We need a motor spindle for the CNC routers our customers build for furniture and panel shops. They change tools from a magazine and use HSK-F63 holders to DIN 69893-6. Small cutters want speed and big ones want power, so give me at least 18 kW from 14,000 to 27,000 rpm. Expect side forces of 900 N at the nose, two shifts a day, a tool change every minute, and fine wood dust everywhere (IP55). A holder must be pulled in with at least 10 kN and stay clamped if power or air fails. The control must know speed and standstill, and whether a tool is clamped, released or missing.

It hangs nose down on a slide with six M8 screws, in two rows 132 mm apart at 100 mm pitch, and two 8 mm dowels 200 mm apart on the centre line. Keep it within 195 mm square, 670 mm long without hoses, and 60 kg. The inverter gives 520 V, 40 A and up to 1,000 Hz. Air is 6 bar but sags to 5, and tool release must still work then. There's a chiller if you want it: 4 l/min at up to 3 bar, and its water may come back 10 K warmer at most. Both come in 8 mm tube. The builder can add another small service unit if you really need it. Customers fit their own power receptacle: a 37 mm opening with four M4 threads on a 36 mm square.

We'll make about 300 a year. Aim for a factory cost near €5,000, with no more than €15,000 of tooling. Bearings wear out first, so our service people must be able to change them without scrapping the motor. We have the usual machine shop with grinding, wire erosion, winding and balancing, and the usual outside suppliers: foundries, forges, extruders, press and sheet-metal shops, moulders, heat treaters, brazers and platers.

## Design

**What the numbers ask for**

I rate the motor at 21 kW from 12,000 to 30,000 rpm, which leaves margin at both ends of the asked range. The torque is 21,000 / (2π × 200) = 16.7 Nm. I design the nose for a side load of 1,000 N. One change a minute over two shifts is about 240,000 clampings a year, so the clamp must last as well as the bearings.

**Motor round the shaft**

A motor beside the spindle with a belt would be easier to cool and replace. But a 136 mm motor jacket next to a 120 mm bearing head is 256 mm wide, or 219 mm square if set diagonally, and 195 is allowed. So the rotor sits on the spindle shaft.

Permanent magnets would shorten the motor, but magnets and the sleeve that holds them at speed cost too much for a €5,000 spindle. I take an induction motor with a copper cage. Two poles would need only 500 Hz, but about twice the 8.5 mm of iron behind the slots, which adds 17 mm to the section. The inverter reaches 1,000 Hz, so four poles it is.

The stator is 120 mm outside, 76 mm inside and 160 mm long, with a 0.5 mm air gap. The shear in the gap is 16.7 / (2π × 0.0375² × 0.16) = 12 kPa.

At 30,000 rpm the rim of a copper end ring moves at 113 m/s, and its hoop stress would be about 8,900 × 113² = 114 MPa. Copper that has been through a brazing furnace should not carry that alone. The rings are chromium-copper, with a steel support ring shrunk over each. They stand 2 mm off the core, so the room inside vents between the bars.

**Getting 1.6 kW out in a dusty room**

I estimate losses of 1.6 kW. Air warming by 20 K would have to flow at 4 m³/min, through ducts that fill with dust. Water at 4 l/min warms by about 6 K. An aluminium sleeve round the stator has eight grooves, 15 mm wide and 4 mm deep, joined on alternate sides. Two O-rings seal each end, with a weep hole between them, so a leak past the first drips outside.

**Bearings at 30,000 rpm**

The front pair is 50 × 72 × 12, back to back, with its middle 59 mm behind the nose face. The rear pair sits 313 mm further back. A 1,000 N side load puts 1,000 × 372 / 313 = 1.19 kN on the front pair.

Mean diameter times speed is 61 × 30,000 = 1.83 million at the front, too much for lifetime grease. This is where I use the extra service unit: oil-air, through two 1.2 mm nozzles in the outer spacer. The rear pair, 35 × 62 × 14, reaches 1.46 million and stays greased. It sits in a carrier that slides in a steel cup, and six springs keep it loaded as the shaft grows.

Sealing air keeps dust out. The gap to the outside is 0.3 mm at 88 mm diameter, the gap toward the bearings 0.15 mm at 57 mm. That is 83 against 27 mm², so most of the air leaves at the nose.

**Holding the tool without power**

Springs clamp and air releases. 112 disc springs in pairs pull the drawbar with 3.4 kN when a holder is in. Its cone drives six claws outward on a 10° ramp, against the holder's 30° bevel. At a friction of 0.17 (9.6°) the pull is about 3.4 / (tan 19.6° × tan 39.6°) = 11.5 kN.

Opening takes 4.7 kN. One 90 mm piston gives 3.1 kN at 5 bar, which fails. Two on one rod have 12,260 mm² and give 6.1 kN at 5 bar and 7.35 kN at 6. One piston of that area would be 126 mm across, leaving 7 mm to the seats of the air and water passages, where the face seal takes 13. All four blocks would have to grow by about 12 mm for it. The second piston costs only length, which we have.

The parked rod stands at least 1 mm clear of the drawbar collar, so nothing rubs while the shaft turns. Two small sensors watch the collar for "clamped" and "released". Without a tool the drawbar runs 2.5 mm further back and both should be off. A third sensor sees the pistons parked, and a toothed wheel on the shaft gives speed and standstill.

**Four blocks instead of one body**

A single cast body would save joints. But the front piston is 89.5 mm across and would have to go in through the 84 mm bore for the rear bearing cup. So I split the body into rear plate, cylinder block, bearing block and motor housing, all of one section, 168 × 172 mm. Air and water run through drillings with an O-ring at each joint. Eight M5 screws hold the cylinder; 7.35 kN over eight is 0.92 kN each, or 65 MPa.

The housing holds about 4.1 litres of metal: 11 kg in aluminium, 29 kg in iron. Iron would take the spindle from 50 to 68 kg, so the blocks are aluminium 6061. Only the housing has a mounting face, 1 mm proud, so the other blocks cannot rock on the slide.

**How the pieces are made**

At 300 a year the blocks are sawn, bored and milled, then anodised; this needs no patterns. Bores that must line up are cut in one setting, and spigots are finished to them. Shaft, head, cup and spacers are turned and ground. The shaft is case-hardened, with its threads left soft. Laminations are punched slot by slot, because full dies for stator and rotor would take most of the tooling money. The claws are turned as one ring, hardened, ground and split by wire. An outside coater then puts 2 to 3 µm of hard carbon on claws and cone, at less heat than they were tempered at, so they stay hard. Covers and gaskets are laser-cut.

Bearings, disc springs, sensors, seals, fittings, receptacles and screws are bought to catalogue sizes.

**Order of assembly, and taking it apart again**

The wound stator is shrunk into its sleeve and pushed into the housing. The nose flange is one piece with the shaft, so front cap, bearings, spacers, nut and head go on from the rear, and the rotor follows. This module is balanced and slid in from the front. Then come the bearing block with its cup, the rear bearings, encoder wheel and nut. The drawbar with its springs goes in from the rear, claws and cone from the nose. Cylinder, rear plate, cap and wiring close it.

New front bearings mean taking the rotor off. It sits on a steel sleeve with two bores, 45.8 and 46 mm. Oil pressed in between them frees it.

**Check against the brief**

- Power and speed: rated 21 kW from 12,000 to 30,000 rpm; to be tested. The drive current is 33 A, under 40.
- Side force: 900 N puts 1.07 kN on the front pair. Stiffness and bearing life are to be tested. I estimate the first bending resonance near 650 Hz, only 1.3 times top speed. A tool in the nose lowers it, so it must be worked out with the largest one before release.
- Pull of 10 kN: to be tested. Leaving out the rubbing of the claws' rear ends on the cone and the friction in the springs, it holds up to a friction of just under 0.2. At 0.24, which bare steel can reach as its grease wears off, it falls to about 8 kN, a miss. So cone and claws have a hard, low-friction carbon coating, and the claws need grease every month as well. Before any spindle goes to a customer, the pull must measure at least 10 kN with the grease worn off. The holder's bevel must be checked against the standard before claws are cut.
- Clamped without air or power: met, by the springs: they keep 3.4 kN on the drawbar, and only air opens it.
- Release at 5 bar: to be tested. The pistons give 6.1 kN against 4.7 from the springs, and the 1.4 left must overcome spring and seal friction and free the holder. The front bearings carry the release force at standstill, and up to 7.35 kN if a holder sticks; their static load rating must be checked against that.
- A change every minute: the springs work up to 0.6 of their flat travel; life to be tested.
- Signals: fitted. Only 2.5 mm separates "clamped" from "missing", and 1 mm of the collar's rim then still lies under the "clamped" sensor's face. So the sensor setting is to be tested; if it stays on, the sensor must move toward the nose.
- Size: met, 169 × 173 mm and about 604 mm over the loop of the sensor cable, against 195 mm square and 670 mm. The oil-air fittings aren't in the model yet; they have 26 mm at the flange. Mass: met, about 50 kg of 60.
- Slide, tubes and power opening: met, with six M8 threads at 132 × 100 mm, two 8 mm dowel holes 200 mm apart, fittings for 8 mm tube, and a 37 mm opening with four M4 on a 36 mm square.
- Water: about 6 K warmer, of 10 allowed; this and the flow at 3 bar are to be tested.
- IP55: to be tested. It needs sealant on the flat block joints and the customer's receptacle fitted.
- Bearing change: provided for; to be tried in service. Taking the cylinder off means unsoldering the encoder and sensor receptacles, the price of short wiring; your service people have yet to say whether they can do it.
- Cost and tooling: not costed; quotes must be summed against €5,000 and €15,000 before release. The induction motor, sawn blocks, punched slots and catalogue parts serve them.

design.py (build123d, millimetres) builds the pieces and their assembly, and ends with product, the parts list, where each made piece names the folder of its shop programs. Its other words: bodies: what moves as one, the first standing still; joins: how the copies of a body hold; joints: a tree, each at 0 in the pose drawn; holds_by: the pair that keeps a setting, or hand, or load; stops: copies that meet at the end of a range; followers: pushed along until they touch; springs: their two ends; order: each copy with the way it comes from, and how far; show: about six seconds of the product at work; part_of: the larger machine; yearly: how many are made in a year; spec: the ratings, loads, sizes and flows of such a product; harnesses: wires and cables with their ends, holds and runs, cut to length; tolerances: datums, sizes and fits that matter, by piece. Part 1 of 3:

FILE: design.py
"""Liquid-cooled 21 kW, 30,000 rpm router spindle with an HSK-F63 nose and pneumatic tool release.

The spindle's axis is Y, with the nose toward +Y. Turned sections are lists of (diameter, y) from rear to front.
"""
from math import cos, radians, sin, tan
from typing import NamedTuple

from build123d import *


REAR, FRONT, UP, DOWN, LEFT, RIGHT = (0, -1, 0), (0, 1, 0), (0, 0, 1), (0, 0, -1), (-1, 0, 0), (1, 0, 0)
PITCH = {2.5: 0.45, 3: 0.5, 4: 0.7, 5: 0.8, 6: 1, 8: 1.25, 10: 1.5}
G14 = (13.16, 1.337)  # ISO 228 G1/4: major diameter, pitch
TAN30 = tan(radians(30))
EDGE = 0.4  # chamfer or round on edges that a hand meets


class Holes(NamedTuple):
    """Like holes, drilled into a face that looks toward `out`."""
    name: str
    out: tuple
    mouths: list
    d: float
    depth: float
    thread: tuple = None  # diameter, pitch, depth
    seat: tuple = None  # counterbore: diameter, depth
    sink: float = None  # diameter of a 90 degree countersink
    fit: bool = False  # reamed


class Groove(NamedTuple):
    y: float
    width: float
    mouth: float
    root: float

    @property
    def middle(self):
        return self.y + self.width / 2


def tapped(name, out, mouths, d, depth):
    return Holes(name, out, mouths, round(d - PITCH[d], 1), depth + 3 * PITCH[d], (d, PITCH[d], depth))


def polar(r, *angles):
    return [(r * cos(radians(a)), r * sin(radians(a))) for a in angles]


def circle(r, count, start=0):
    return polar(r, *(start + k * 360 / count for k in range(count)))


def radial(hole, d, y, count):
    """Holes round a rim of diameter d; `hole` gives one from its way out and its mouths."""
    return [hole((x, 0, z), [(x * d / 2, y, z * d / 2)]) for x, z in circle(1, count, 180 / count)]


def oil_port(name, angle, rim, bore, y):
    """A radial passage through a ring, tapped M5 for the fitting of a 4 mm tube."""
    (x, z), = polar(1, angle)
    return Holes(name, (x, 0, z), [(x * rim / 2, y, z * rim / 2)], 4.2, (rim - bore) / 2 + 0.5, (5, PITCH[5], 8))


def square(side, x=0, z=0):
    return [(x + i * side / 2, z + k * side / 2) for i in (-1, 1) for k in (-1, 1)]


def about(centre, places):
    return [(centre[0] + x, centre[1] + z) for x, z in places]


def on(y, places):
    return [(x, y, z) for x, z in places]


# ---- The four blocks share one section
WIDTH, HEIGHT, CORNER = 168, 172, 8
SIDE, TOP = WIDTH / 2, HEIGHT / 2
SECTION = [(SIDE, -TOP), (SIDE, TOP), (CORNER - SIDE, TOP), (-SIDE, TOP - CORNER), (-SIDE, CORNER - TOP), (CORNER - SIDE, -TOP)]
PLATE_L, CYLINDER_L, BLOCK_L = 18, 58, 62
HOUSING_L = 285
FLANK, FLANK_Z = SIDE + 1, 78  # the mounting face stands proud, so that only the housing bears on the slide
HOUSING_SECTION = [SECTION[0], (SIDE, -FLANK_Z), (FLANK, -FLANK_Z), (FLANK, FLANK_Z), (SIDE, FLANK_Z), *SECTION[1:]]
CYLINDER_Y = PLATE_L
BLOCK_Y = CYLINDER_Y + CYLINDER_L
HOUSING_Y = BLOCK_Y + BLOCK_L
SPIGOT_L, SPIGOT_PLAY = 6, 0.01  # each spigot is finished to the measured bore of its housing
SERVICE_R = 75  # tie screws and passages lie on one circle
TIES = polar(SERVICE_R, 69, 133, 160, 200, 241) + polar(SERVICE_R, 291, 340, 25)
RELEASE_PORT = (-50, 0)
RETURN_PORT, WATER_OUT, SEAL_AIR, WATER_IN = polar(SERVICE_R, 90, 144, 180, 216)
PASSAGES, PASSAGE_D, PASSAGE_SEAT = [WATER_OUT, SEAL_AIR, WATER_IN], 6, (10, 1.2)
DOWELS = polar(SERVICE_R, 0, 270)  # a diamond pin and a round one; at the housing the spigot stands for the round one
BLOCK_SCREWS = square(146)
LEAD_ANGLE, LEAD_R, LEAD_D = 44, 80, 22  # way of the motor leads
LEAD_WAY = polar(LEAD_R, LEAD_ANGLE)
M23_AT, FLANGE, FLANGE_HOLES, FLANGE_T = (-36, 72), 25, 19.8, 3  # both receptacles have the M23 square flange
M23_SEAT = (23, 1.2)

# ---- Terminal box
BOX_L, BOX_WALL, BOX_FLOOR = 46, 4, 8
BOX_LEFT, NECK_LEFT, NECK_RIGHT, NECK_TOP, NECK_FOOT = -27, 34, 59, 1, -43
NECK_R = 5.5  # inside corners for a long cutter
BOX_OUTLINE = [(SIDE, TOP, EDGE), (NECK_LEFT, TOP, EDGE), (NECK_LEFT, NECK_FOOT, NECK_R), (BOX_LEFT, NECK_FOOT, EDGE), (BOX_LEFT, -TOP, EDGE), (SIDE, -TOP, EDGE),
               (SIDE, NECK_FOOT, EDGE), (NECK_RIGHT, NECK_FOOT, NECK_R), (NECK_RIGHT, NECK_TOP, NECK_R), (SIDE, NECK_TOP, 2)]
ROOM_X = [BOX_LEFT + BOX_WALL, NECK_LEFT + BOX_WALL, NECK_RIGHT - BOX_WALL, SIDE - BOX_WALL]
ROOM_Z = [BOX_WALL - TOP, NECK_FOOT - BOX_WALL, NECK_TOP + BOX_WALL, TOP - BOX_WALL]
BOX_ROOM = [(ROOM_X[i], ROOM_Z[k], r) for i, k, r in [(3, 3, 9), (1, 3, 9), (1, 1, 8), (0, 1, 9), (0, 0, 9), (3, 0, 9), (3, 1, 9), (2, 1, 8), (2, 2, 8), (3, 2, 9)]]
BOX_BOSS = (ROOM_X[1], ROOM_Z[2])
BOX_SCREWS = [BOX_BOSS] + [(x, z) for x, z, r in BOX_ROOM if r == 9]
POWER_AT, POWER_D, POWER_PAD, PAD_T, POWER_HOLES = (59, 33), 37, 44, 0.5, 36
SIGNAL_AT, BLANK_AT, GLAND_AT = (-9.5, -64.5), (40, -64.5), (45.5, -30)
BLANK, BLANK_T, GASKET, GASKET_T, RECEPTACLE_BORE = 29, 3, 27, 1, 20
GASKET_SET = 0.8 * GASKET_T  # the rubber gaskets are squeezed by a fifth
TERMINAL_AT, TERMINAL_PITCH, TERMINAL_H, TERMINAL_T, EARTH_AT = (59, 19), 8, 14, 16, (73, 72)
# The earth pad, threads and joint faces are kept free of anodising, so the screws bond every block to earth
TERMINAL_SCREWS = [(TERMINAL_AT[0] + k * TERMINAL_PITCH, TERMINAL_AT[1]) for k in (-1, 1)]
BOX_HOLES = [
    Holes("box screws", REAR, on(-BOX_L, BOX_SCREWS), 3.4, BOX_L, seat=(6.5, 4)),
    Holes("receptacle bores", REAR, on(-BOX_L, [SIGNAL_AT, BLANK_AT]), RECEPTACLE_BORE, BOX_FLOOR),
    Holes("gland", REAR, on(-BOX_L, [GLAND_AT]), 10.5, BOX_FLOOR, (12, 1.5, BOX_FLOOR)),
    Holes("power receptacle screws", REAR, on(-BOX_L - PAD_T, square(POWER_HOLES, *POWER_AT)), 3.3, BOX_FLOOR + PAD_T, (4, 0.7, BOX_FLOOR + PAD_T)),
    Holes("flange screws", REAR, on(-BOX_L, square(FLANGE_HOLES, *SIGNAL_AT) + square(FLANGE_HOLES, *BLANK_AT)), 2.05, BOX_FLOOR, (2.5, 0.45, BOX_FLOOR))]
BLANK_HOLES = [Holes("screws", REAR, on(-BLANK_T, square(FLANGE_HOLES)), 2.9, BLANK_T, sink=5.5)]

# ---- Cap over the end of the push rod
CAP_D, CAP_L, CAP_FLANGE, CAP_FLANGE_T, CAP_FLAT, CAP_FLAT_ANGLE = 49, 39, 63, 5, 25, 45
CAP_ROOM, CAP_DEPTH, CAP_SEAT = 43, 26, (47, 1.2)
CAP_SCREWS = polar(28.5, *(CAP_FLAT_ANGLE + 45 * k for k in range(1, 8)))
SENSOR_AT, SENSOR_L, SENSOR_GAP = (0, 16.5), 38, 1
CAP_OUT = [(CAP_D - 1, -CAP_L), (CAP_D, 0.5 - CAP_L), (CAP_D, -CAP_FLANGE_T), (CAP_FLANGE, -CAP_FLANGE_T), (CAP_FLANGE, 0)]
CAP_BORE = [(0, -CAP_L), (0, -CAP_DEPTH), (CAP_ROOM, -CAP_DEPTH), (CAP_ROOM, -CAP_SEAT[1]), (CAP_SEAT[0], -CAP_SEAT[1]), (CAP_SEAT[0], 0)]
CAP_HOLES = [
    Holes("screws", FRONT, on(0, CAP_SCREWS), 3.4, CAP_FLANGE_T),
    Holes("cleaning air port G1/4", REAR, on(-CAP_L, [(0, 0)]), 11.8, CAP_L - CAP_DEPTH, (*G14, CAP_L - CAP_DEPTH)),
    Holes("sensor", REAR, on(-CAP_L, [SENSOR_AT]), 7, CAP_L - CAP_DEPTH, (8, 1, CAP_L - CAP_DEPTH))]

# ---- Release cylinder: two pistons on one hollow rod
STROKE, ROD_GAP = 9, 1
LIFT = STROKE + ROD_GAP
BORE, PISTON_L, PISTON_HUB, WEB, MOUTH, LEAD_IN = 90, 13, 2.5, 10, (116, 2), 1
WEB_Y = PISTON_L + LIFT
PISTON_Y = [CYLINDER_Y, CYLINDER_Y + WEB_Y + WEB + 1]
PISTON_OUT = [(30, 0), (30, PISTON_HUB), (BORE - 0.5, PISTON_HUB), (BORE - 0.5, PISTON_L - PISTON_HUB), (30, PISTON_L - PISTON_HUB), (30, PISTON_L)]
PISTON_THREAD, FLAG_THREAD = (16, 1), (12, 1)
PISTON_GROOVE = Groove(4.5, 4, BORE, 85)
PISTON_HOLES = [Holes("pin spanner", FRONT, on(PISTON_L - PISTON_HUB, circle(24, 2)), 4, 4)]
ROD_D, STEM_D, ROD_BORE, ROD_TIP = 20, 14, 5, 96
FLAG_Y, FLAG_L, FLAG_D = -20.5, 7, 41
FLAG_OUT = [(FLAG_D, 0), (FLAG_D, 3), (20, 3), (20, FLAG_L)]
FLAG_HOLES = [Holes("pin spanner", REAR, on(0, circle(12, 2)), 3, 3)]
ROD_OUT = [(10.5, FLAG_Y), (12, FLAG_Y + 0.75), (12, FLAG_Y + FLAG_L), (13, FLAG_Y + FLAG_L), (STEM_D - 0.1, FLAG_Y + FLAG_L + 1.5), (STEM_D - 0.1, PISTON_Y[0] + 1),
           (16, PISTON_Y[0] + 2), (16, PISTON_Y[0] + PISTON_L), (19, PISTON_Y[0] + PISTON_L), (ROD_D - 0.05, PISTON_Y[0] + PISTON_L + 1.5), (ROD_D - 0.05, PISTON_Y[1] - 1.5),
           (19, PISTON_Y[1]), (16, PISTON_Y[1]), (16, PISTON_Y[1] + PISTON_L - 1), (STEM_D, PISTON_Y[1] + PISTON_L), (STEM_D, ROD_TIP - 0.5), (STEM_D - 1, ROD_TIP)]
ROD_RELIEFS = [Groove(FLAG_Y + FLAG_L - 2, 2, 12, 10.5), Groove(PISTON_Y[0] + PISTON_L - 2, 2, 16, 14.5), Groove(PISTON_Y[1], 2, 16, 14.5)]
STEM_GROOVE, WEB_GROOVE = Groove(8, 2.8, STEM_D, 17.3), Groove(WEB_Y + 3.5, 2.8, ROD_D, 23.3)
TRANSFER, CROSS_D = (-20, 46), 4.2  # takes release air past the web to the front piston
CROSS_MOUTHS = [(RETURN_PORT[0], WEB_Y - 2.2, TOP), (TRANSFER[0], WEB_Y + WEB + 2.2, TOP)]
PORTS = [RELEASE_PORT, RETURN_PORT] + PASSAGES
PLATE_HOLES = [
    Holes("tie screws", REAR, on(0, TIES), 5.5, PLATE_L, seat=(10, 6)),
    Holes("port passages", REAR, on(0, PORTS), PASSAGE_D, PLATE_L),
    Holes("ports G1/4", REAR, on(0, PORTS), 11.8, 15, (*G14, 12.5)),
    Holes("receptacle bore", REAR, on(0, [M23_AT]), RECEPTACLE_BORE, PLATE_L, seat=M23_SEAT),
    Holes("lead way", REAR, on(0, LEAD_WAY), LEAD_D, PLATE_L),
    Holes("rod bore", REAR, on(0, [(0, 0)]), STEM_D, PLATE_L, fit=True),
    tapped("receptacle screws", REAR, on(0, square(FLANGE_HOLES, *M23_AT)), 2.5, 7),
    tapped("cap, box and terminal screws", REAR, on(0, CAP_SCREWS + BOX_SCREWS + TERMINAL_SCREWS), 3, 9),
    tapped("earth screw", REAR, on(0, [EARTH_AT]), 4, 10),
    Holes("dowels", FRONT, on(PLATE_L, DOWELS), 5, 6.5, fit=True)]
CYLINDER_HOLES = [
    Holes("tie screws", REAR, on(0, TIES), 5.5, CYLINDER_L),
    Holes("passages", REAR, on(0, PASSAGES), PASSAGE_D, CYLINDER_L, seat=PASSAGE_SEAT),
    Holes("return air", REAR, on(0, [RETURN_PORT]), PASSAGE_D, WEB_Y + 1, seat=PASSAGE_SEAT),
    Holes("transfer passage", REAR, on(MOUTH[1], [TRANSFER]), CROSS_D, WEB_Y + WEB + 3),
    Holes("encoder cable way", REAR, on(0, [M23_AT]), 16, CYLINDER_L),
    Holes("lead way", REAR, on(0, LEAD_WAY), LEAD_D, CYLINDER_L),
    Holes("rod bore", REAR, on(WEB_Y, [(0, 0)]), ROD_D, WEB, fit=True),
    Holes("rear dowels", REAR, on(0, DOWELS), 5, 6.5, fit=True),
    Holes("front dowels", FRONT, on(CYLINDER_L, DOWELS), 5, 6.5, fit=True),
    Holes("cross passages", UP, CROSS_MOUTHS, CROSS_D, 47.5, (5, 0.8, 6))]

# ---- Side cover and rating plate
COVER_X, COVER_W, COVER_Y, COVER_T = -7.5, 93, 90, 2.5
COVER_L = 110
COVER_SCREWS = [(COVER_X + side * 42, COVER_Y + y) for y in (7.5, 36.5, COVER_L - 7.5) for side in (-1, 1)]
COVER_SEAL_T, COVER_SEAL_W, RECESS_DEPTH = 1.5, 9.5, COVER_T + 1  # the foam is squeezed by a third
COVER_Z = TOP - RECESS_DEPTH
COVER_HOLES = [Holes("screws", UP, [(x - COVER_X, y - COVER_Y, COVER_T) for x, y in COVER_SCREWS], 3.4, COVER_T, sink=6.72)]
RATING_W, RATING_L, RATING_T = 136, 57, 1

# ---- Shaft, bearings and motor
SHAFT_Y, SHAFT_L = 110, 406  # it first bends in resonance near 650 Hz, 1.3 times the top speed
NOSE_Y = SHAFT_Y + SHAFT_L
FRONT_BEARING = (50, 72, 12)  # ISO 15 size 71910, fed with oil-air: dm x n is 1.83 million at 30,000 rpm
REAR_BEARING = (35, 62, 14)  # ISO 15 size 7007, greased for life: dm x n is 1.46 million
CONTACT_ANGLE, BEARING_FIT = 25, 0.01  # the inner rings stay tight at full speed
REAR_SEAT, FRONT_SEAT = REAR_BEARING[0] + BEARING_FIT, FRONT_BEARING[0] + BEARING_FIT
REAR_THREAD, FRONT_THREAD = (REAR_BEARING[0], 1.5), (FRONT_BEARING[0], 1.5)
NOSE_L, RING_L, SPACER_L, NUT_L = 7, 28, 24, 14
REAR_SHOULDER, ROTOR_SHOULDER, FRONT_SHOULDER = 48, 289, SHAFT_L - NOSE_L
RING_FACE = FRONT_SHOULDER - RING_L
NUT_FACE = RING_FACE - 2 * FRONT_BEARING[2] - SPACER_L
SLEEVE_L, SLEEVE_LAND, SLEEVE_STEPS, SHRINK = 214, 14, (45.8, 46), 0.04  # a stepped fit: oil pressed in between the lands frees the rotor for a change of bearings
SEAT_START, SEAT_STEP = ROTOR_SHOULDER - SLEEVE_L, ROTOR_SHOULDER - SLEEVE_LAND
ROTOR_SEATS = [d + SHRINK for d in SLEEVE_STEPS]
# HSK-F63 spindle, DIN 69893-6: face 63, taper 1:10 with 37.998 at 5 deep, socket 25.5 deep
NOSE_D, TAPER_MOUTH, SOCKET_L = 63, 37.998 + 5 / 10, 25.5
GRIPPER_D, GRIPPER_L, RECESS_D, RECESS_FROM, RECESS_TO = 26, 84, 33, 45, 61
SEAL_D, SEAL_L, GUIDE_D, GUIDE_TO, TUNNEL_D, SPRING_BORE, SPRING_FLOOR = 15.2, 4, 10.6, 92, 14.5, 28.5, 181.5
TUNNEL_END = SHAFT_L - GUIDE_TO - 1.2
REAR_ABUTMENT_D = 43
SHAFT_OUT = [(REAR_THREAD[0] - 2, 0), (REAR_SEAT, 1), (REAR_SEAT, REAR_SHOULDER), (REAR_ABUTMENT_D, REAR_SHOULDER), (45.5, REAR_SHOULDER + 3), (45.5, SEAT_START - 1),
             (ROTOR_SEATS[0], SEAT_START), (ROTOR_SEATS[0], SEAT_STEP - 1),
             (ROTOR_SEATS[1], SEAT_STEP), (ROTOR_SEATS[1], ROTOR_SHOULDER), (48, ROTOR_SHOULDER), (48, NUT_FACE - NUT_L - 1), (FRONT_SEAT, NUT_FACE - NUT_L), (FRONT_SEAT, FRONT_SHOULDER),
             (NOSE_D, FRONT_SHOULDER), (NOSE_D, SHAFT_L - EDGE), (NOSE_D - 2 * EDGE, SHAFT_L)]
SHAFT_RELIEFS = [Groove(9, 3, REAR_SEAT, 32.7), Groove(NUT_FACE - 2, 3, FRONT_SEAT, 47.7)]
GRINDING_RELIEFS = [Groove(REAR_SHOULDER - 2.2, 2.2, REAR_SEAT, 34.4), Groove(FRONT_SHOULDER - 2.2, 2.2, FRONT_SEAT, 49.4)]
NOSE_BORE = [(d, SHAFT_L - depth) for d, depth in [(GUIDE_D, GRIPPER_L + SEAL_L), (SEAL_D, GRIPPER_L + SEAL_L), (SEAL_D, GRIPPER_L), (GRIPPER_D, GRIPPER_L),
                                                   (GRIPPER_D, SOCKET_L), (TAPER_MOUTH - SOCKET_L / 10, SOCKET_L), (TAPER_MOUTH - EDGE / 10, EDGE), (TAPER_MOUTH + 2 * EDGE, 0)]]
SHAFT_BORE = [(SPRING_BORE, 0), (SPRING_BORE, SHAFT_L - SPRING_FLOOR), (TUNNEL_D, SHAFT_L - SPRING_FLOOR), (TUNNEL_D, TUNNEL_END), (GUIDE_D, SHAFT_L - GUIDE_TO)] + NOSE_BORE
CLAW_RECESS = [(GRIPPER_D, SHAFT_L - RECESS_TO), (RECESS_D, SHAFT_L - RECESS_TO), (RECESS_D, SHAFT_L - RECESS_FROM - (RECESS_D - GRIPPER_D) / 2 * TAN30), (GRIPPER_D, SHAFT_L - RECESS_FROM)]

STACK_L, STATOR_D, STATOR_SHRINK, STATOR_BORE, AIR_GAP = 160, 120, 0.1, 76, 0.5  # 16.7 Nm is a shear of 12 kPa in the air gap
ROTOR_D, ROTOR_BORE = STATOR_BORE - 2 * AIR_GAP, 51
SLOTS, SLOT_W, SLOT_FROM, SLOT_TO, SLOT_MOUTH = 24, 6, 39.2, 51.5, 2.8
LINER_T, LINER_OUT, WEDGE_T, WEDGE_LEG, COIL_GAP, COIL_END, COIL_D = 0.25, 3, 0.5, 3, 4, 28, 110
VOLTS, AMPS = 520, 33  # 21 kW from 400 to 1000 Hz at a power factor of 0.75; the motor pulls out at 56 kW at 400 Hz, and at 24 kW at 1000 Hz
BARS, BAR_D, BAR_R, BAR_HOLE, BAR_SLIT = 26, 4.2, 33, 4.3, 2.2
STAND_OFF = 2  # the end rings stand clear of the core, so that the room inside them vents between the bars
END_RING_D, END_RING_BORE, END_RING_L, SUPPORT_D, SUPPORT_L, SLEEVE_BOSS_D, SLEEVE_BOSS_L = 72, 52, 8, 75, 14, 62, 21
SLEEVE_Y = SHAFT_Y + SEAT_START
STACK_Y = SLEEVE_Y + SLEEVE_BOSS_L + SUPPORT_L + STAND_OFF
CAGE_Y, BAR_L = (STACK_Y - STAND_OFF, STACK_Y + STACK_L + STAND_OFF), STACK_L + 2 * (STAND_OFF + END_RING_L)
CORE_SHRINK = 0.07  # keeps the core and the rear support ring tight past the top speed, where the shaft does not back the sleeve
CORE_SEAT, CORE_SEAT_END, SUPPORT_SEAT = ROTOR_BORE + CORE_SHRINK, CAGE_Y[1] - SLEEVE_Y, ROTOR_BORE + SHRINK
RUN_OUT = Groove(CORE_SEAT_END + 1, 2, CORE_SEAT, 50.4)  # parts the two ground seats inside the front end ring; its rear flank leads the core on
SLEEVE_OUT = [(SLEEVE_BOSS_D, 0), (SLEEVE_BOSS_D, SLEEVE_BOSS_L), (CORE_SEAT, SLEEVE_BOSS_L), (CORE_SEAT, CORE_SEAT_END), (RUN_OUT.root, RUN_OUT.y),
              (RUN_OUT.root, RUN_OUT.y + RUN_OUT.width), (SUPPORT_SEAT, RUN_OUT.y + RUN_OUT.width), (SUPPORT_SEAT, SLEEVE_L - 1), (ROTOR_BORE - 1, SLEEVE_L)]
SLEEVE_BORE = [(SLEEVE_STEPS[0], 0), (SLEEVE_STEPS[0], SLEEVE_LAND - 1), (SLEEVE_STEPS[1], SLEEVE_LAND), (SLEEVE_STEPS[1], SLEEVE_L)]
SLEEVE_HOLES = radial(lambda *place: Holes("oil port", *place, 4.2, 9, (5, 0.8, 9)), SLEEVE_BOSS_D, SLEEVE_LAND + 2.5, 2)
END_RING_OUT = [(END_RING_D + SHRINK, 0), (END_RING_D + SHRINK, END_RING_L)]
END_RING_HOLES = [Holes("bars", FRONT, on(END_RING_L, circle(BAR_R, BARS)), BAR_HOLE, END_RING_L)]
SUPPORT_OUT = [(SUPPORT_D, 1), (SUPPORT_D, SUPPORT_L)]  # a cup, whose rim is shrunk over the copper and holds it at speed
SUPPORT_BORE = [(END_RING_D, 1), (END_RING_D, END_RING_L), (ROTOR_BORE, END_RING_L), (ROTOR_BORE, SUPPORT_L)]

JACKET_D, JACKET_START, HOUSING_NECK = 136, 46, 126
JACKET_PLAY, JACKET_END_PLAY = 0.16, 0.3  # the shrunk-in stator swells the sleeve by 0.08
JACKET_L = HOUSING_L - SPIGOT_L - JACKET_START - JACKET_END_PLAY
JACKET_Y = HOUSING_Y + JACKET_START
JACKET_OUT = [(JACKET_D - 1.5, 0), (JACKET_D - JACKET_PLAY, 2), (JACKET_D - JACKET_PLAY, JACKET_L)]
JACKET_BORE = [(117, 0), (117, STACK_Y - JACKET_Y), (STATOR_D, STACK_Y - JACKET_Y), (STATOR_D, JACKET_L - 2), (STATOR_D + 1.5, JACKET_L)]
CHANNELS = [Groove(34 + 21 * k, 15, JACKET_D, 128) for k in range(8)]
CROSSOVERS = [((-1) ** k, a.y + a.width, b.y) for k, (a, b) in enumerate(zip(CHANNELS, CHANNELS[1:]))]  # ribs open on alternate sides
JACKET_GROOVES = [Groove(y, 4, JACKET_D, 131.2) for y in (12, 25, 204, 217)]
JACKET_HOLES = [Holes("locating screw", DOWN, [(0, 7, -JACKET_D / 2)], 4.2, 10, (5, 0.8, 10))]  # the screw clamps bare metal to bare metal: it takes the torque and earths the stator
WATER_Y = {WATER_IN: JACKET_START + CHANNELS[-1].middle, WATER_OUT: JACKET_START + CHANNELS[0].middle}
WEEP_Y = [JACKET_START + (a.middle + b.middle) / 2 for a, b in (JACKET_GROOVES[:2], JACKET_GROOVES[2:])]  # a leak past the first seal drains outside
SEAL_RELIEFS = [[(JACKET_D, y - half - 2.5), (JACKET_D + 2, y - half), (JACKET_D + 2, y + half), (JACKET_D, y + half + 2.5)]  # the seals slide past the holes without touching their edges
                for places, half in [(WATER_Y.values(), 4), (WEEP_Y, 1.75)] for y in places]
MOUNTING_Y, LIFTING_X, LIFTING_Y = [HOUSING_L / 2 + k * 100 for k in (-1, 0, 1)], 55, 95
HEAD_SCREWS, NOSE_SCREWS, NOSE_AIR = circle(SERVICE_R, 8, 22.5), circle(53, 6, 30), (-53, 0)
DUCT_X, DUCT_W, DUCT_Z, DUCT_END = 15, 10, 74, 28  # way of the thermistor leads
HOUSING_BORE = [(HOUSING_NECK + 1, 0), (HOUSING_NECK, 0.5), (HOUSING_NECK, JACKET_START), (JACKET_D, JACKET_START), (JACKET_D, HOUSING_L - 2), (JACKET_D + 1.5, HOUSING_L)]
DEEP_HOLES = [*[Holes("water", REAR, on(0, [place]), PASSAGE_D, y, seat=PASSAGE_SEAT) for place, y in WATER_Y.items()],
              *[Holes("sealing air", out, on(y, [SEAL_AIR]), PASSAGE_D, HOUSING_L / 2 + 2, seat=PASSAGE_SEAT) for out, y in [(REAR, 0), (FRONT, HOUSING_L)]]]
HOUSING_HOLES = [
    tapped("block screws", REAR, on(0, BLOCK_SCREWS), 6, 17),
    Holes("dowel", REAR, on(0, DOWELS[:1]), 5, 6.5, fit=True),
    tapped("head screws", FRONT, on(HOUSING_L, HEAD_SCREWS), 6, 18),
    Holes("water cross passages", LEFT, [(-SIDE, y, z) for (x, z), y in WATER_Y.items()], 6.8, 36, (8, 1.25, 10)),
    Holes("locating screw", DOWN, [(0, JACKET_START + JACKET_HOLES[0].mouths[0][1], -TOP)], 5.5, 19, seat=(10, 6)),
    Holes("weep holes", DOWN, [(0, y, -TOP) for y in WEEP_Y], 3, 18),
    *[tapped("lifting eye", (0, 0, side), [(side * LIFTING_X, LIFTING_Y, side * TOP)], 10, 20) for side in (1, -1)],
    tapped("cover screws", UP, [(x, y - HOUSING_Y, COVER_Z) for x, y in COVER_SCREWS[4:]], 3, 8),
    Holes("thermistor leads", UP, [(DUCT_X, DUCT_END, DUCT_Z)], 8, 15),
    tapped("mounting face", RIGHT, [(FLANK, y, z) for y in MOUNTING_Y for z in (-66, 66)], 8, 18),
    Holes("mounting dowels", RIGHT, [(FLANK, y, 0) for y in MOUNTING_Y[::2]], 8, 10, fit=True)]

HEAD_Y, HEAD_FLANGE, HEAD_FLANGE_T, HEAD_D = HOUSING_Y + HOUSING_L - SPIGOT_L, 164, 16, 120
HEAD_SHOULDER, HEAD_SEAT, ABUTMENT_D, ABUTMENT_BORE = SHAFT_Y + NUT_FACE - HEAD_Y, FRONT_BEARING[1] + 0.005, 57, 66
REGISTER_L, NIP = 2, 0.02  # the front cap's register is ground so much longer than the room for it, and clamps the outer rings
HEAD_L = SHAFT_Y + RING_FACE + REGISTER_L - HEAD_Y
HEAD_OUT = [(JACKET_D - 2, 0), (JACKET_D - SPIGOT_PLAY, 1), (JACKET_D - SPIGOT_PLAY, SPIGOT_L), (HEAD_FLANGE - 2 * EDGE, SPIGOT_L), (HEAD_FLANGE, SPIGOT_L + EDGE),
            (HEAD_FLANGE, SPIGOT_L + HEAD_FLANGE_T - 1), (HEAD_FLANGE - 2, SPIGOT_L + HEAD_FLANGE_T), (HEAD_D, SPIGOT_L + HEAD_FLANGE_T), (HEAD_D, HEAD_L - EDGE), (HEAD_D - 2 * EDGE, HEAD_L)]
HEAD_BORE = [(ABUTMENT_BORE, 0), (ABUTMENT_BORE, HEAD_SHOULDER), (HEAD_SEAT, HEAD_SHOULDER), (HEAD_SEAT, HEAD_L)]
HEAD_AIR_Y = SPIGOT_L + HEAD_FLANGE_T / 2
OIL_FEED = oil_port("oil-air feed", 270, HEAD_D, HEAD_SEAT, HEAD_SHOULDER + FRONT_BEARING[2] + SPACER_L / 2)  # from the machine's metering unit
HEAD_HOLES = [
    Holes("head screws", FRONT, on(SPIGOT_L + HEAD_FLANGE_T, HEAD_SCREWS), 6.6, HEAD_FLANGE_T, seat=(11, 6.5)),
    tapped("front cap screws", FRONT, on(HEAD_L, NOSE_SCREWS), 5, 12),
    Holes("air to the front cap", FRONT, on(HEAD_L, [NOSE_AIR]), PASSAGE_D, HEAD_L - HEAD_AIR_Y + 3, seat=PASSAGE_SEAT),
    Holes("air from the housing", REAR, on(SPIGOT_L, [SEAL_AIR]), 4, HEAD_AIR_Y - SPIGOT_L),
    Holes("cross passage", LEFT, [(-HEAD_FLANGE / 2, HEAD_AIR_Y, 0)], CROSS_D, HEAD_FLANGE / 2 + NOSE_AIR[0], (5, 0.8, 6)),
    OIL_FEED, oil_port("oil drain behind the bearings", 270, HEAD_FLANGE, ABUTMENT_BORE, HEAD_SHOULDER - 5)]
SPACER_OFFSET = 0.8 * BEARING_FIT / tan(radians(CONTACT_ANGLE))  # gives back what the tight seat swells the raceways, so that the preload stays light
INNER_SPACER_D, INNER_SPACER_BORE, INNER_SPACER_L = 54, FRONT_SEAT + 0.02, SPACER_L + SPACER_OFFSET
OUTER_SPACER_D, NOZZLE_BORE, NOZZLE_BACK, NOZZLE_R, NOZZLE_D = FRONT_BEARING[1] - 0.03, INNER_SPACER_D + 1, 1, 29.5, 1.2  # a jet aims between each inner ring and its cage
OUTER_SPACER_BORE = [(ABUTMENT_BORE, 0), (ABUTMENT_BORE, NOZZLE_BACK), (NOZZLE_BORE, NOZZLE_BACK), (NOZZLE_BORE, SPACER_L - NOZZLE_BACK), (ABUTMENT_BORE, SPACER_L - NOZZLE_BACK), (ABUTMENT_BORE, SPACER_L)]
OIL_GROOVE = Groove(SPACER_L / 2 - 2, 4, OUTER_SPACER_D, 69)  # meets the feed however the spacer is turned
NOZZLE_HOLES = [Holes("oil way", UP, [(0, OIL_GROOVE.middle, OIL_GROOVE.root / 2)], 2, OIL_GROOVE.root / 2 - NOZZLE_R + 0.2),
                *[Holes("nozzle", out, [(0, y, NOZZLE_R)], NOZZLE_D, SPACER_L / 2 - NOZZLE_BACK) for out, y in [(REAR, NOZZLE_BACK), (FRONT, SPACER_L - NOZZLE_BACK)]]]
NUT_D = 64
NUT_OUT = [(NUT_D, 0), (NUT_D, NUT_L - 1), (ABUTMENT_D, NUT_L - 1), (ABUTMENT_D, NUT_L)]
NUT_HOLES = radial(lambda *place: Holes("pin spanner", *place, 5, 4), NUT_D, (NUT_L - 1) / 2, 4)
RING_BORE, RING_RIM, RING_STEP, LABYRINTH = FRONT_SEAT + 0.01, 88, 19, 0.6
RING_OUT = [(ABUTMENT_D, 0), (ABUTMENT_D, RING_STEP), (RING_RIM, RING_STEP), (RING_RIM, RING_L - 1), (RING_RIM - 2, RING_L)]
RING_HOLES = [tapped("balancing screws", FRONT, on(RING_L, circle(38, 8)), 4, 5)]  # grub screws here and in the lock nut trim the running spindle to G2.5
FRONT_CAP_L, AIR_LAND, AIR_FROM, AIR_TO = 25, ABUTMENT_D + 0.3, 13, RING_STEP - LABYRINTH  # the way out has three times the area of the gap toward the bearings
CAP_AIR_Y = (AIR_FROM + AIR_TO) / 2
OIL_ROOM_L = 8.5  # spent oil gathers here, and the sealing air drives it to the drain and keeps it from the nose
FRONT_CAP_OUT = [(FRONT_BEARING[1] - 0.03, -NIP), (FRONT_BEARING[1] - 0.03, REGISTER_L), (HEAD_D - 2 * EDGE, REGISTER_L), (HEAD_D, REGISTER_L + EDGE),
                 (HEAD_D, FRONT_CAP_L - 1), (HEAD_D - 2, FRONT_CAP_L)]
FRONT_CAP_BORE = [(ABUTMENT_BORE, -NIP), (ABUTMENT_BORE, OIL_ROOM_L), (AIR_LAND, OIL_ROOM_L), (AIR_LAND, AIR_FROM), (ABUTMENT_BORE, AIR_FROM), (ABUTMENT_BORE, AIR_TO),
                  (RING_RIM + LABYRINTH, AIR_TO), (RING_RIM + LABYRINTH, FRONT_CAP_L - EDGE), (RING_RIM + LABYRINTH + 2 * EDGE, FRONT_CAP_L)]
FRONT_CAP_HOLES = [
    Holes("screws", FRONT, on(FRONT_CAP_L, NOSE_SCREWS), 5.5, FRONT_CAP_L - REGISTER_L, seat=(10, 5.5)),
    Holes("air from the head", REAR, on(REGISTER_L, [NOSE_AIR]), 3, CAP_AIR_Y - REGISTER_L),
    Holes("cross passage", LEFT, [(-HEAD_D / 2, CAP_AIR_Y, 0)], 3.3, 27.5, (4, 0.7, 6)),
    oil_port("oil drain before the bearings", 240, HEAD_D, ABUTMENT_BORE, OIL_ROOM_L - 2.5)]

CARRIER_D, CARRIER_SEAT, CARRIER_L, FLOAT, LIP_BORE, BOSS_D, ROOM_D = 78, 2 * REAR_BEARING[2], 44, 2, 52, 96, 86
CARRIER_Y = SHAFT_Y + REAR_SHOULDER - CARRIER_SEAT
PRELOAD_R, PRELOAD_D, PRELOAD_WIRE, PRELOAD_L, PRELOAD_FREE = 33, 8, 1.4, 13, 16
PRELOAD_AT, KEY_PIN = circle(PRELOAD_R, 6), polar(PRELOAD_R, 30)
LIP_Y, LIP_T, CUP_D, CUP_SHRINK, CUP_FLANGE_T = CARRIER_L + FLOAT, 6, 84, 0.06, 3  # the carrier slides steel on steel, in a cup that stays tight in the warm block
CUP_L = LIP_Y + LIP_T
BOSS_END = CARRIER_Y + CUP_L - BLOCK_Y
CUP_OUT = [(ROOM_D - 0.5, 0), (ROOM_D - 0.5, CUP_FLANGE_T), (CUP_D + CUP_SHRINK, CUP_FLANGE_T), (CUP_D + CUP_SHRINK, CUP_L - 1), (CUP_D - 1, CUP_L)]
CUP_BORE = [(CARRIER_D + 1.5, 0), (CARRIER_D, 2), (CARRIER_D, LIP_Y), (LIP_BORE, LIP_Y), (LIP_BORE, CUP_L)]
CUP_HOLES = [Holes("key pin", FRONT, on(CUP_L, KEY_PIN), 3.98, LIP_T, fit=True)]
CARRIER_OUT = [(CARRIER_D - 0.02, 0), (CARRIER_D - 0.02, CARRIER_L - 1), (CARRIER_D - 1.5, CARRIER_L)]
CARRIER_GROOVES = [Groove(y, 2.1, CARRIER_D, CARRIER_D - 2.6) for y in (6, 26)]  # O-rings centre the carrier and damp it
CARRIER_BORE = [(REAR_BEARING[1] - 0.01, 0), (REAR_BEARING[1] - 0.01, CARRIER_SEAT), (56, CARRIER_SEAT), (56, CARRIER_SEAT + 1), (LIP_BORE, CARRIER_SEAT + 1), (LIP_BORE, CARRIER_L)]
CARRIER_HOLES = [Holes("spring pockets", FRONT, on(CARRIER_L, PRELOAD_AT), PRELOAD_D + 0.5, PRELOAD_L - FLOAT), Holes("key pin", FRONT, on(CARRIER_L, KEY_PIN), 4.5, 8)]
MODULE, TEETH, WHEEL_FACE, WHEEL_L = 0.5, 128, 6, 9
WHEEL_D, WHEEL_Y = MODULE * (TEETH + 2), CARRIER_Y - WHEEL_L
WHEEL_OUT = [(WHEEL_D, 0), (WHEEL_D, WHEEL_FACE), (REAR_ABUTMENT_D, WHEEL_FACE), (REAR_ABUTMENT_D, WHEEL_L)]
WHEEL_BORE = REAR_SEAT + 0.01
LOCK_NUT_D, LOCK_NUT_L = 60, 10
LOCK_NUT_OUT = [(LOCK_NUT_D, 0), (LOCK_NUT_D, LOCK_NUT_L)]
LOCK_NUT_HOLES = radial(lambda *place: tapped("balancing screw or spanner", *place, 4, 5), LOCK_NUT_D, LOCK_NUT_L / 2, 8)

# ---- Clamping set, drawn without a tool. Its y counts from the nose face
CLAWS, CLAW_GAP, FOLD = 6, 3.2, 4.6
CONE_TIP, CONE_L, NECK_D, RAMP_D = 10.5 - STROKE, 60, 15, 20.2  # released, the cone stands out 10.5
CONE_END = CONE_TIP - CONE_L
HEEL_D, CLAW_D, HOOK_D, CLAW_TIP, FOOT_FROM, FOOT_TO = 31, 25.7, 30.4, -8.5, -9.5, -14
HEEL_Y = -RECESS_FROM - (HEEL_D - GRIPPER_D) / 2 * TAN30
WEDGE, RAMP = tan(radians(10)), tan(radians(25))  # the ramp drives the hooks up the holder's bevel until friction passes 0.3
CLAMPED = 2.5  # a holder keeps the cone so far off its stop, and is pulled in with 11 kN at a friction of 0.17
HOOK_Y = -14.13 + (HOOK_D - 29) / 2 * TAN30 - CLAMPED * WEDGE * TAN30  # DIN 69893-6: the holder's 30 degree bevel is 29 across at 14.13 deep
CLAW_OUT = [(29.4, -57.2), (HEEL_D, -55), (HEEL_D, HEEL_Y), (CLAW_D, HEEL_Y + (HEEL_D - CLAW_D) / 2 * TAN30), (CLAW_D, HOOK_Y - (HOOK_D - CLAW_D) / 2 * TAN30),
            (HOOK_D, HOOK_Y), (HOOK_D, -12), (24.4, CLAW_TIP)]
FOOT_D = RAMP_D + 2 * WEDGE * (FOOT_FROM - FOOT_TO)
CLAW_BORE = [(28.6, -57.2), (NECK_D + 0.1, -50.45), (NECK_D + 0.1, HEEL_Y), (RAMP_D, -42), (RAMP_D, FOOT_TO), (FOOT_D, FOOT_FROM), (FOOT_D + 2 * TAN30 * (CLAW_TIP - FOOT_FROM), CLAW_TIP)]
CONE_HEAD = RAMP_D + 2 * WEDGE * 5.5
CONE_OUT = [(NECK_D - 2, CONE_END), (NECK_D, CONE_END + 2), (NECK_D, FOOT_TO - (RAMP_D - NECK_D) / 2 / RAMP), (RAMP_D, FOOT_TO), (CONE_HEAD, FOOT_TO + 5.5), (CONE_HEAD, CONE_TIP - 1), (CONE_HEAD - 2, CONE_TIP)]
CONE_THREAD, CONE_SETTING, KEY_AF, KEY_L = (CONE_END + 9.5, CONE_END + 35), 1.5, 11, 10
CONE_BORE = [(10.3, CONE_END), (10.3, CONE_THREAD[0]), (10, CONE_THREAD[0]), (10, CONE_THREAD[1]), (KEY_AF, CONE_THREAD[1]), (KEY_AF, CONE_TIP)]
BUSH_L, BUSH_FLANGE = GRIPPER_L + CONE_END, 2
BUSH_OUT = [(GRIPPER_D - 0.1, 0), (GRIPPER_D - 0.1, BUSH_FLANGE), (NECK_D, BUSH_FLANGE), (NECK_D, BUSH_L)]
BUSH_BORE = 10.4
KEEPER_D, KEEPER_L, TOOTH_W, TOOTH_L, TOOTH_FROM = GRIPPER_D - 0.1, 9, CLAW_GAP - 0.4, 5, 20
KEEPER_Y = CLAW_BORE[0][1] + (CLAW_BORE[0][0] - KEEPER_D) / 2 - KEEPER_L  # its rim lies on the heels' 45 degree face
KEEPER_BORE = [(NECK_D + 0.1, 0), (NECK_D + 0.1, KEEPER_L), (TOOTH_FROM, KEEPER_L), (TOOTH_FROM, KEEPER_L + TOOTH_L)]
KEEPER_SPRING_D, KEEPER_WIRE, KEEPER_FREE, KEEPER_SPRING_L = 25.4, 2, 30, KEEPER_Y + GRIPPER_L - BUSH_FLANGE
COLLAR_Y, COLLAR_L, TARGET_D, TARGET_T, AIR_D, TIP_L, TIP_D, STEM_L, DRAWBAR_D = ROD_TIP + ROD_GAP, 30, 50, 2, 4, 16, 10.2, 67, 14.1
COLLAR_OUT = [(TARGET_D, 0), (TARGET_D, TARGET_T), (SPRING_BORE - 0.05, TARGET_T), (SPRING_BORE - 0.05, COLLAR_L - 0.2), (SPRING_BORE - 0.45, COLLAR_L)]
COLLAR_HOLES = [tapped("drawbar", FRONT, [(0, COLLAR_L, 0)], 10, TIP_L + 2.5), Holes("pin spanner", REAR, on(0, circle(18, 2)), 4, TARGET_T)]
DRAWBAR_Y = COLLAR_Y + COLLAR_L - TIP_L
DRAWBAR_L = NOSE_Y + CONE_THREAD[0] - CONE_SETTING + TIP_L - DRAWBAR_Y
DRAWBAR_OUT = [(8, 0), (10, 1), (10, TIP_L), (DRAWBAR_D, TIP_L), (DRAWBAR_D, DRAWBAR_L - STEM_L - 3), (TIP_D, DRAWBAR_L - STEM_L), (TIP_D, DRAWBAR_L - TIP_L - 1),
               (10, DRAWBAR_L - TIP_L), (10, DRAWBAR_L - 1), (8, DRAWBAR_L)]
DRAWBAR_RELIEFS = [Groove(TIP_L - 2.5, 2.5, 10, 8), Groove(DRAWBAR_L - TIP_L, 2.5, 10, 8)]
DISC_D, DISC_BORE, DISC_T = 28, 14.2, 1.5  # DIN 2093 A 28 in pairs, 220.4 free: 2.9 kN empty, 3.4 kN clamped, 4.7 kN open at 0.6 of their travel
SECTIONS, PAIRS, WASHER_D, WASHER_T = 4, 14, SPRING_BORE - 0.05, 4  # a hardened washer after each section centres the drawbar in the shaft
DISC_STACK_L = NOSE_Y - SPRING_FLOOR - COLLAR_Y - COLLAR_L

# ---- Bearing block, with the sensors in a well under the cover
WELL_X, WELL_Y, WELL_Z = (-45, 27), (94, 134), 52
TOOL_SENSORS = [(side * 4, COLLAR_Y + TARGET_T / 2 + draw) for side, draw in [(-1, CLAMPED), (1, STROKE)]]  # clamped and released; both are off without a tool, or with one that is not home
TOOL_SENSOR_THREAD, TOOL_SENSOR_Z = (5, 0.5), TARGET_D / 2 + 0.5
MOUNT_Y, ENCODER_Y, ENCODER_GAP = sum(y for _, y in TOOL_SENSORS) / 2, WHEEL_Y + WHEEL_FACE / 2, 0.3
MOUNT_W, MOUNT_L, MOUNT_T, MOUNT_SCREW_X, MOUNT_SLOT, ENCODER_SCREW_X = 40, 16, 4, 15, 2, 12
WINDOW_W, WINDOW_Z = 16, 41  # for the sensors, and for a key to reach the lock nut's balancing screws
LEAD_SLOT, LEAD_SLOT_R, LEAD_SLOT_Y = 18, 58, 44
LINK_Z, LINK_W, LINK_DEPTH = 58, 11, 26  # joins the well to the lead way
BLOCK_OUT = [(HOUSING_NECK - SPIGOT_PLAY, BLOCK_L), (HOUSING_NECK - SPIGOT_PLAY, BLOCK_L + SPIGOT_L - 1), (HOUSING_NECK - 2, BLOCK_L + SPIGOT_L), (BOSS_D, BLOCK_L + SPIGOT_L), (BOSS_D, BOSS_END)]
CUP_STEP = CARRIER_Y + CUP_FLANGE_T - BLOCK_Y
BLOCK_BORE = [(ROOM_D, 0), (ROOM_D, CUP_STEP), (CUP_D, CUP_STEP), (CUP_D, BOSS_END)]
BLOCK_HOLES = [
    tapped("tie screws", REAR, on(0, TIES), 5, 11.5),
    Holes("block screws", REAR, on(0, BLOCK_SCREWS), 6.6, BLOCK_L, seat=(11, 7)),
    Holes("passages", REAR, on(0, PASSAGES), PASSAGE_D, BLOCK_L, seat=PASSAGE_SEAT),
    Holes("encoder cable way", REAR, on(0, [M23_AT]), 16, 28),
    Holes("lead way", REAR, on(0, LEAD_WAY), LEAD_D, BLOCK_L),
    Holes("dowels", REAR, on(0, DOWELS), 5, 6.5, fit=True),
    Holes("front dowel", FRONT, on(BLOCK_L, DOWELS[:1]), 5, 6.5, fit=True),
    tapped("cover screws", UP, [(x, y - BLOCK_Y, COVER_Z) for x, y in COVER_SCREWS[:4]], 3, 8),
    tapped("sensor screws", UP, [(side * x, y - BLOCK_Y, WELL_Z) for x, y in [(MOUNT_SCREW_X, MOUNT_Y), (ENCODER_SCREW_X, ENCODER_Y)] for side in (-1, 1)], 4, 7)]
MOUNT_HOLES = [Holes("sensors", UP, [(x, y - MOUNT_Y, MOUNT_T) for x, y in TOOL_SENSORS], 4.5, MOUNT_T, (*TOOL_SENSOR_THREAD, MOUNT_T))]


# ---- Features
def rear_face(y=0):
    """A plane across the axis that is drawn on in x and z; it looks to the rear."""
    return Plane.XZ.offset(-y)


def turn(outside, bore, mode=Mode.ADD):
    if not isinstance(bore, list):
        bore = [(bore, outside[0][1]), (bore, outside[-1][1])]
    with BuildSketch() as section:
        Polygon(*[(d / 2, y) for d, y in outside + bore[::-1]], align=None)
    revolve(section.sketch, Axis.Y, mode=mode)


def bore_out(profile):
    turn(profile, 0, Mode.SUBTRACT)


def groove(*grooves):
    for g in grooves:
        turn([(g.root, g.y), (g.root, g.y + g.width)], g.mouth, Mode.SUBTRACT)


def drill(*groups):
    for h in groups:
        with Locations(*[Plane(mouth, z_dir=h.out) for mouth in h.mouths]):
            for d, *_, depth in filter(None, [(h.d, h.depth), h.thread, h.seat]):
                Cylinder(d / 2, depth, align=(Align.CENTER, Align.CENTER, Align.MAX), mode=Mode.SUBTRACT)
            if h.sink:
                Cone(0, h.sink / 2, h.sink / 2, align=(Align.CENTER, Align.CENTER, Align.MAX), mode=Mode.SUBTRACT)


def pocket(plane, outline, depth):
    extrude(plane * outline, depth, dir=-plane.z_dir, mode=Mode.SUBTRACT)


def rounded(corners):
    with BuildSketch() as outline:
        Polygon(*[corner[:2] for corner in corners], align=None)
        for x, y, radius in corners:
            if radius:
                fillet(outline.vertices().sort_by_distance((x, y, 0))[0], radius)
    return outline.sketch


def panel(x, y, w, length, radius):
    return rounded([(x + i * w / 2, y + k * length, radius) for i, k in [(-1, 0), (1, 0), (1, 1), (-1, 1)]])


def slot(start, end, width):
    with BuildSketch() as outline:
        SlotCenterPoint((Vector(start) + Vector(end)) / 2, end, width)
    return outline.sketch


def block_section(corners=SECTION):
    with BuildSketch(rear_face()) as section:
        Polygon(*corners, align=None)
    return section.sketch


def block(length, corners=SECTION):
    extrude(block_section(corners), length, dir=FRONT)


def cover_recess(start, end=None):
    """The recess for a block that stands at `start`; it runs out of the block's face at `end`."""
    near = max(COVER_Y - 0.25 - start, -8)
    return panel(COVER_X, near, COVER_W + 0.5, (end or COVER_Y + COVER_L + 0.25 - start) - near, 3.25)

def duct(start, end=DUCT_END):
    return slot((DUCT_X, max(WELL_Y[1] - DUCT_W / 2 - start, -1)), (DUCT_X, end), DUCT_W)


def well():
    return panel(sum(WELL_X) / 2, WELL_Y[0] - BLOCK_Y, WELL_X[1] - WELL_X[0], WELL_Y[1] - WELL_Y[0], 6.5)


def window():
    return panel(0, WELL_Y[0] + 1 - BLOCK_Y, WINDOW_W, CARRIER_Y - WELL_Y[0] - 1, 6.5)


def link():
    return slot((WELL_X[1] - 10, LINK_Z), (LEAD_WAY[0][0], LINK_Z), LINK_W)


def lead_slot():
    return slot(*polar(LEAD_SLOT_R, LEAD_ANGLE), *LEAD_WAY, LEAD_SLOT)


def box_room():
    with BuildSketch() as room:
        add(rounded(BOX_ROOM))
        with Locations(BOX_BOSS):
            Circle(3.7, mode=Mode.SUBTRACT)
        fillet(room.vertices().sort_by_distance(BOX_BOSS)[:2], 6.5)
    return room.sketch


def power_pad():
    return panel(POWER_AT[0], POWER_AT[1] - POWER_PAD / 2, POWER_PAD, POWER_PAD, 3)


def blank_outline():
    with BuildSketch() as outline:
        Rectangle(BLANK, BLANK)
        chamfer(outline.vertices(), 2)
    return outline.sketch


def mount_outline():
    with BuildSketch() as outline:
        RectangleRounded(MOUNT_W, MOUNT_L, 2)
        with GridLocations(2 * MOUNT_SCREW_X, 0, 2, 1):
            SlotCenterToCenter(MOUNT_SLOT, 4.5, rotation=90, mode=Mode.SUBTRACT)
    return outline.sketch


def stator_slot(inset=0, start=SLOT_FROM):
    """A slot along +x with a round bottom, less `inset` at its flanks and bottom."""
    with BuildSketch() as outline:
        with Locations((SLOT_TO - SLOT_W / 2, 0)):
            Circle(SLOT_W / 2 - inset)
            Rectangle(SLOT_TO - SLOT_W / 2 - start, SLOT_W - 2 * inset, align=(Align.MAX, Align.CENTER))
    return outline.sketch


def wedge_room(inset=0):
    """What the slot wedge's outside encloses, or with its thickness as `inset` its inside."""
    half, radius = SLOT_W / 2 - LINER_T - inset, 2 * WEDGE_T - inset
    return rounded([(SLOT_FROM + inset, -half, radius), (SLOT_FROM + WEDGE_LEG, -half, 0), (SLOT_FROM + WEDGE_LEG, half, 0), (SLOT_FROM + inset, half, radius)])


def claw_sector():
    with BuildSketch() as outline:
        apex = CLAW_GAP / 2 / sin(radians(180 / CLAWS))
        Polygon((apex, 0), *[(apex + x, z) for x, z in polar(20, -180 / CLAWS, 180 / CLAWS)], align=None)
    return outline.sketch


# ---- Made pieces
def make_turned(outside, bore, grooves=(), holes=()):
    with BuildPart() as piece:
        turn(outside, bore)
        groove(*grooves)
        drill(*holes)
    return piece.part


def make_rear_plate():
    with BuildPart() as piece:
        block(PLATE_L)
        drill(*PLATE_HOLES)
        groove(STEM_GROOVE)
    return piece.part


def make_cylinder_block():
    with BuildPart() as piece:
        block(CYLINDER_L)
        bore_out([(MOUTH[0], 0), MOUTH, (BORE + 2 * LEAD_IN, MOUTH[1]), (BORE, MOUTH[1] + LEAD_IN), (BORE, WEB_Y)])
        bore_out([(BORE, WEB_Y + WEB), (BORE, CYLINDER_L - LEAD_IN), (BORE + 2 * LEAD_IN, CYLINDER_L)])
        drill(*CYLINDER_HOLES)
        groove(WEB_GROOVE)
    return piece.part


def make_bearing_block():
    with BuildPart() as piece:
        block(BLOCK_L)
        turn(BLOCK_OUT, 0)
        bore_out(BLOCK_BORE)
        pocket(Plane.XY.offset(TOP), cover_recess(BLOCK_Y, BLOCK_L + 8), RECESS_DEPTH)
        pocket(Plane.XY.offset(TOP), well(), TOP - WELL_Z)
        pocket(Plane.XY.offset(TOP), window(), TOP - WINDOW_Z)
        pocket(Plane.XY.offset(TOP), duct(BLOCK_Y, BLOCK_L + 1), TOP - DUCT_Z)
        pocket(rear_face(), link(), LINK_DEPTH)
        pocket(rear_face(LEAD_SLOT_Y), lead_slot(), BOSS_END)
        drill(*BLOCK_HOLES)
    return piece.part


def make_motor_housing():
    with BuildPart() as piece:
        block(HOUSING_L, HOUSING_SECTION)
        for profile in [HOUSING_BORE, *SEAL_RELIEFS]:
            bore_out(profile)
        pocket(Plane.XY.offset(TOP), cover_recess(HOUSING_Y), RECESS_DEPTH)
        pocket(Plane.XY.offset(TOP), duct(HOUSING_Y), TOP - DUCT_Z)
        drill(*DEEP_HOLES, *HOUSING_HOLES)
    return piece.part


def make_terminal_box():
    with BuildPart() as piece:
        extrude(rear_face(-GASKET_SET) * rounded(BOX_OUTLINE), BOX_L - GASKET_SET, dir=REAR)
        extrude(rear_face(-BOX_L) * power_pad(), PAD_T, dir=REAR)
        pocket(rear_face(BOX_FLOOR - BOX_L), box_room(), BOX_L)
        drill(Holes("power opening", REAR, on(-BOX_L - PAD_T, [POWER_AT]), POWER_D, BOX_FLOOR + PAD_T), *BOX_HOLES)
    return piece.part


def make_blanking_plate():
    with BuildPart() as piece:
        extrude(rear_face() * blank_outline(), BLANK_T, dir=REAR)
        drill(*BLANK_HOLES)
    return piece.part


def make_gasket():
    with BuildPart() as piece:
        with BuildSketch():
            RectangleRounded(GASKET, GASKET, 2)
            Circle(RECEPTACLE_BORE / 2, mode=Mode.SUBTRACT)
            with Locations(*square(FLANGE_HOLES)):
                Circle(1.5, mode=Mode.SUBTRACT)
        extrude(amount=GASKET_T)
    return piece.part


def make_box_gasket():
    with BuildPart() as piece:
        with BuildSketch():
            add(rounded(BOX_OUTLINE))
            add(box_room(), mode=Mode.SUBTRACT)
            with Locations(*BOX_SCREWS):
                Circle(1.7, mode=Mode.SUBTRACT)
        extrude(amount=GASKET_T)
    return piece.part
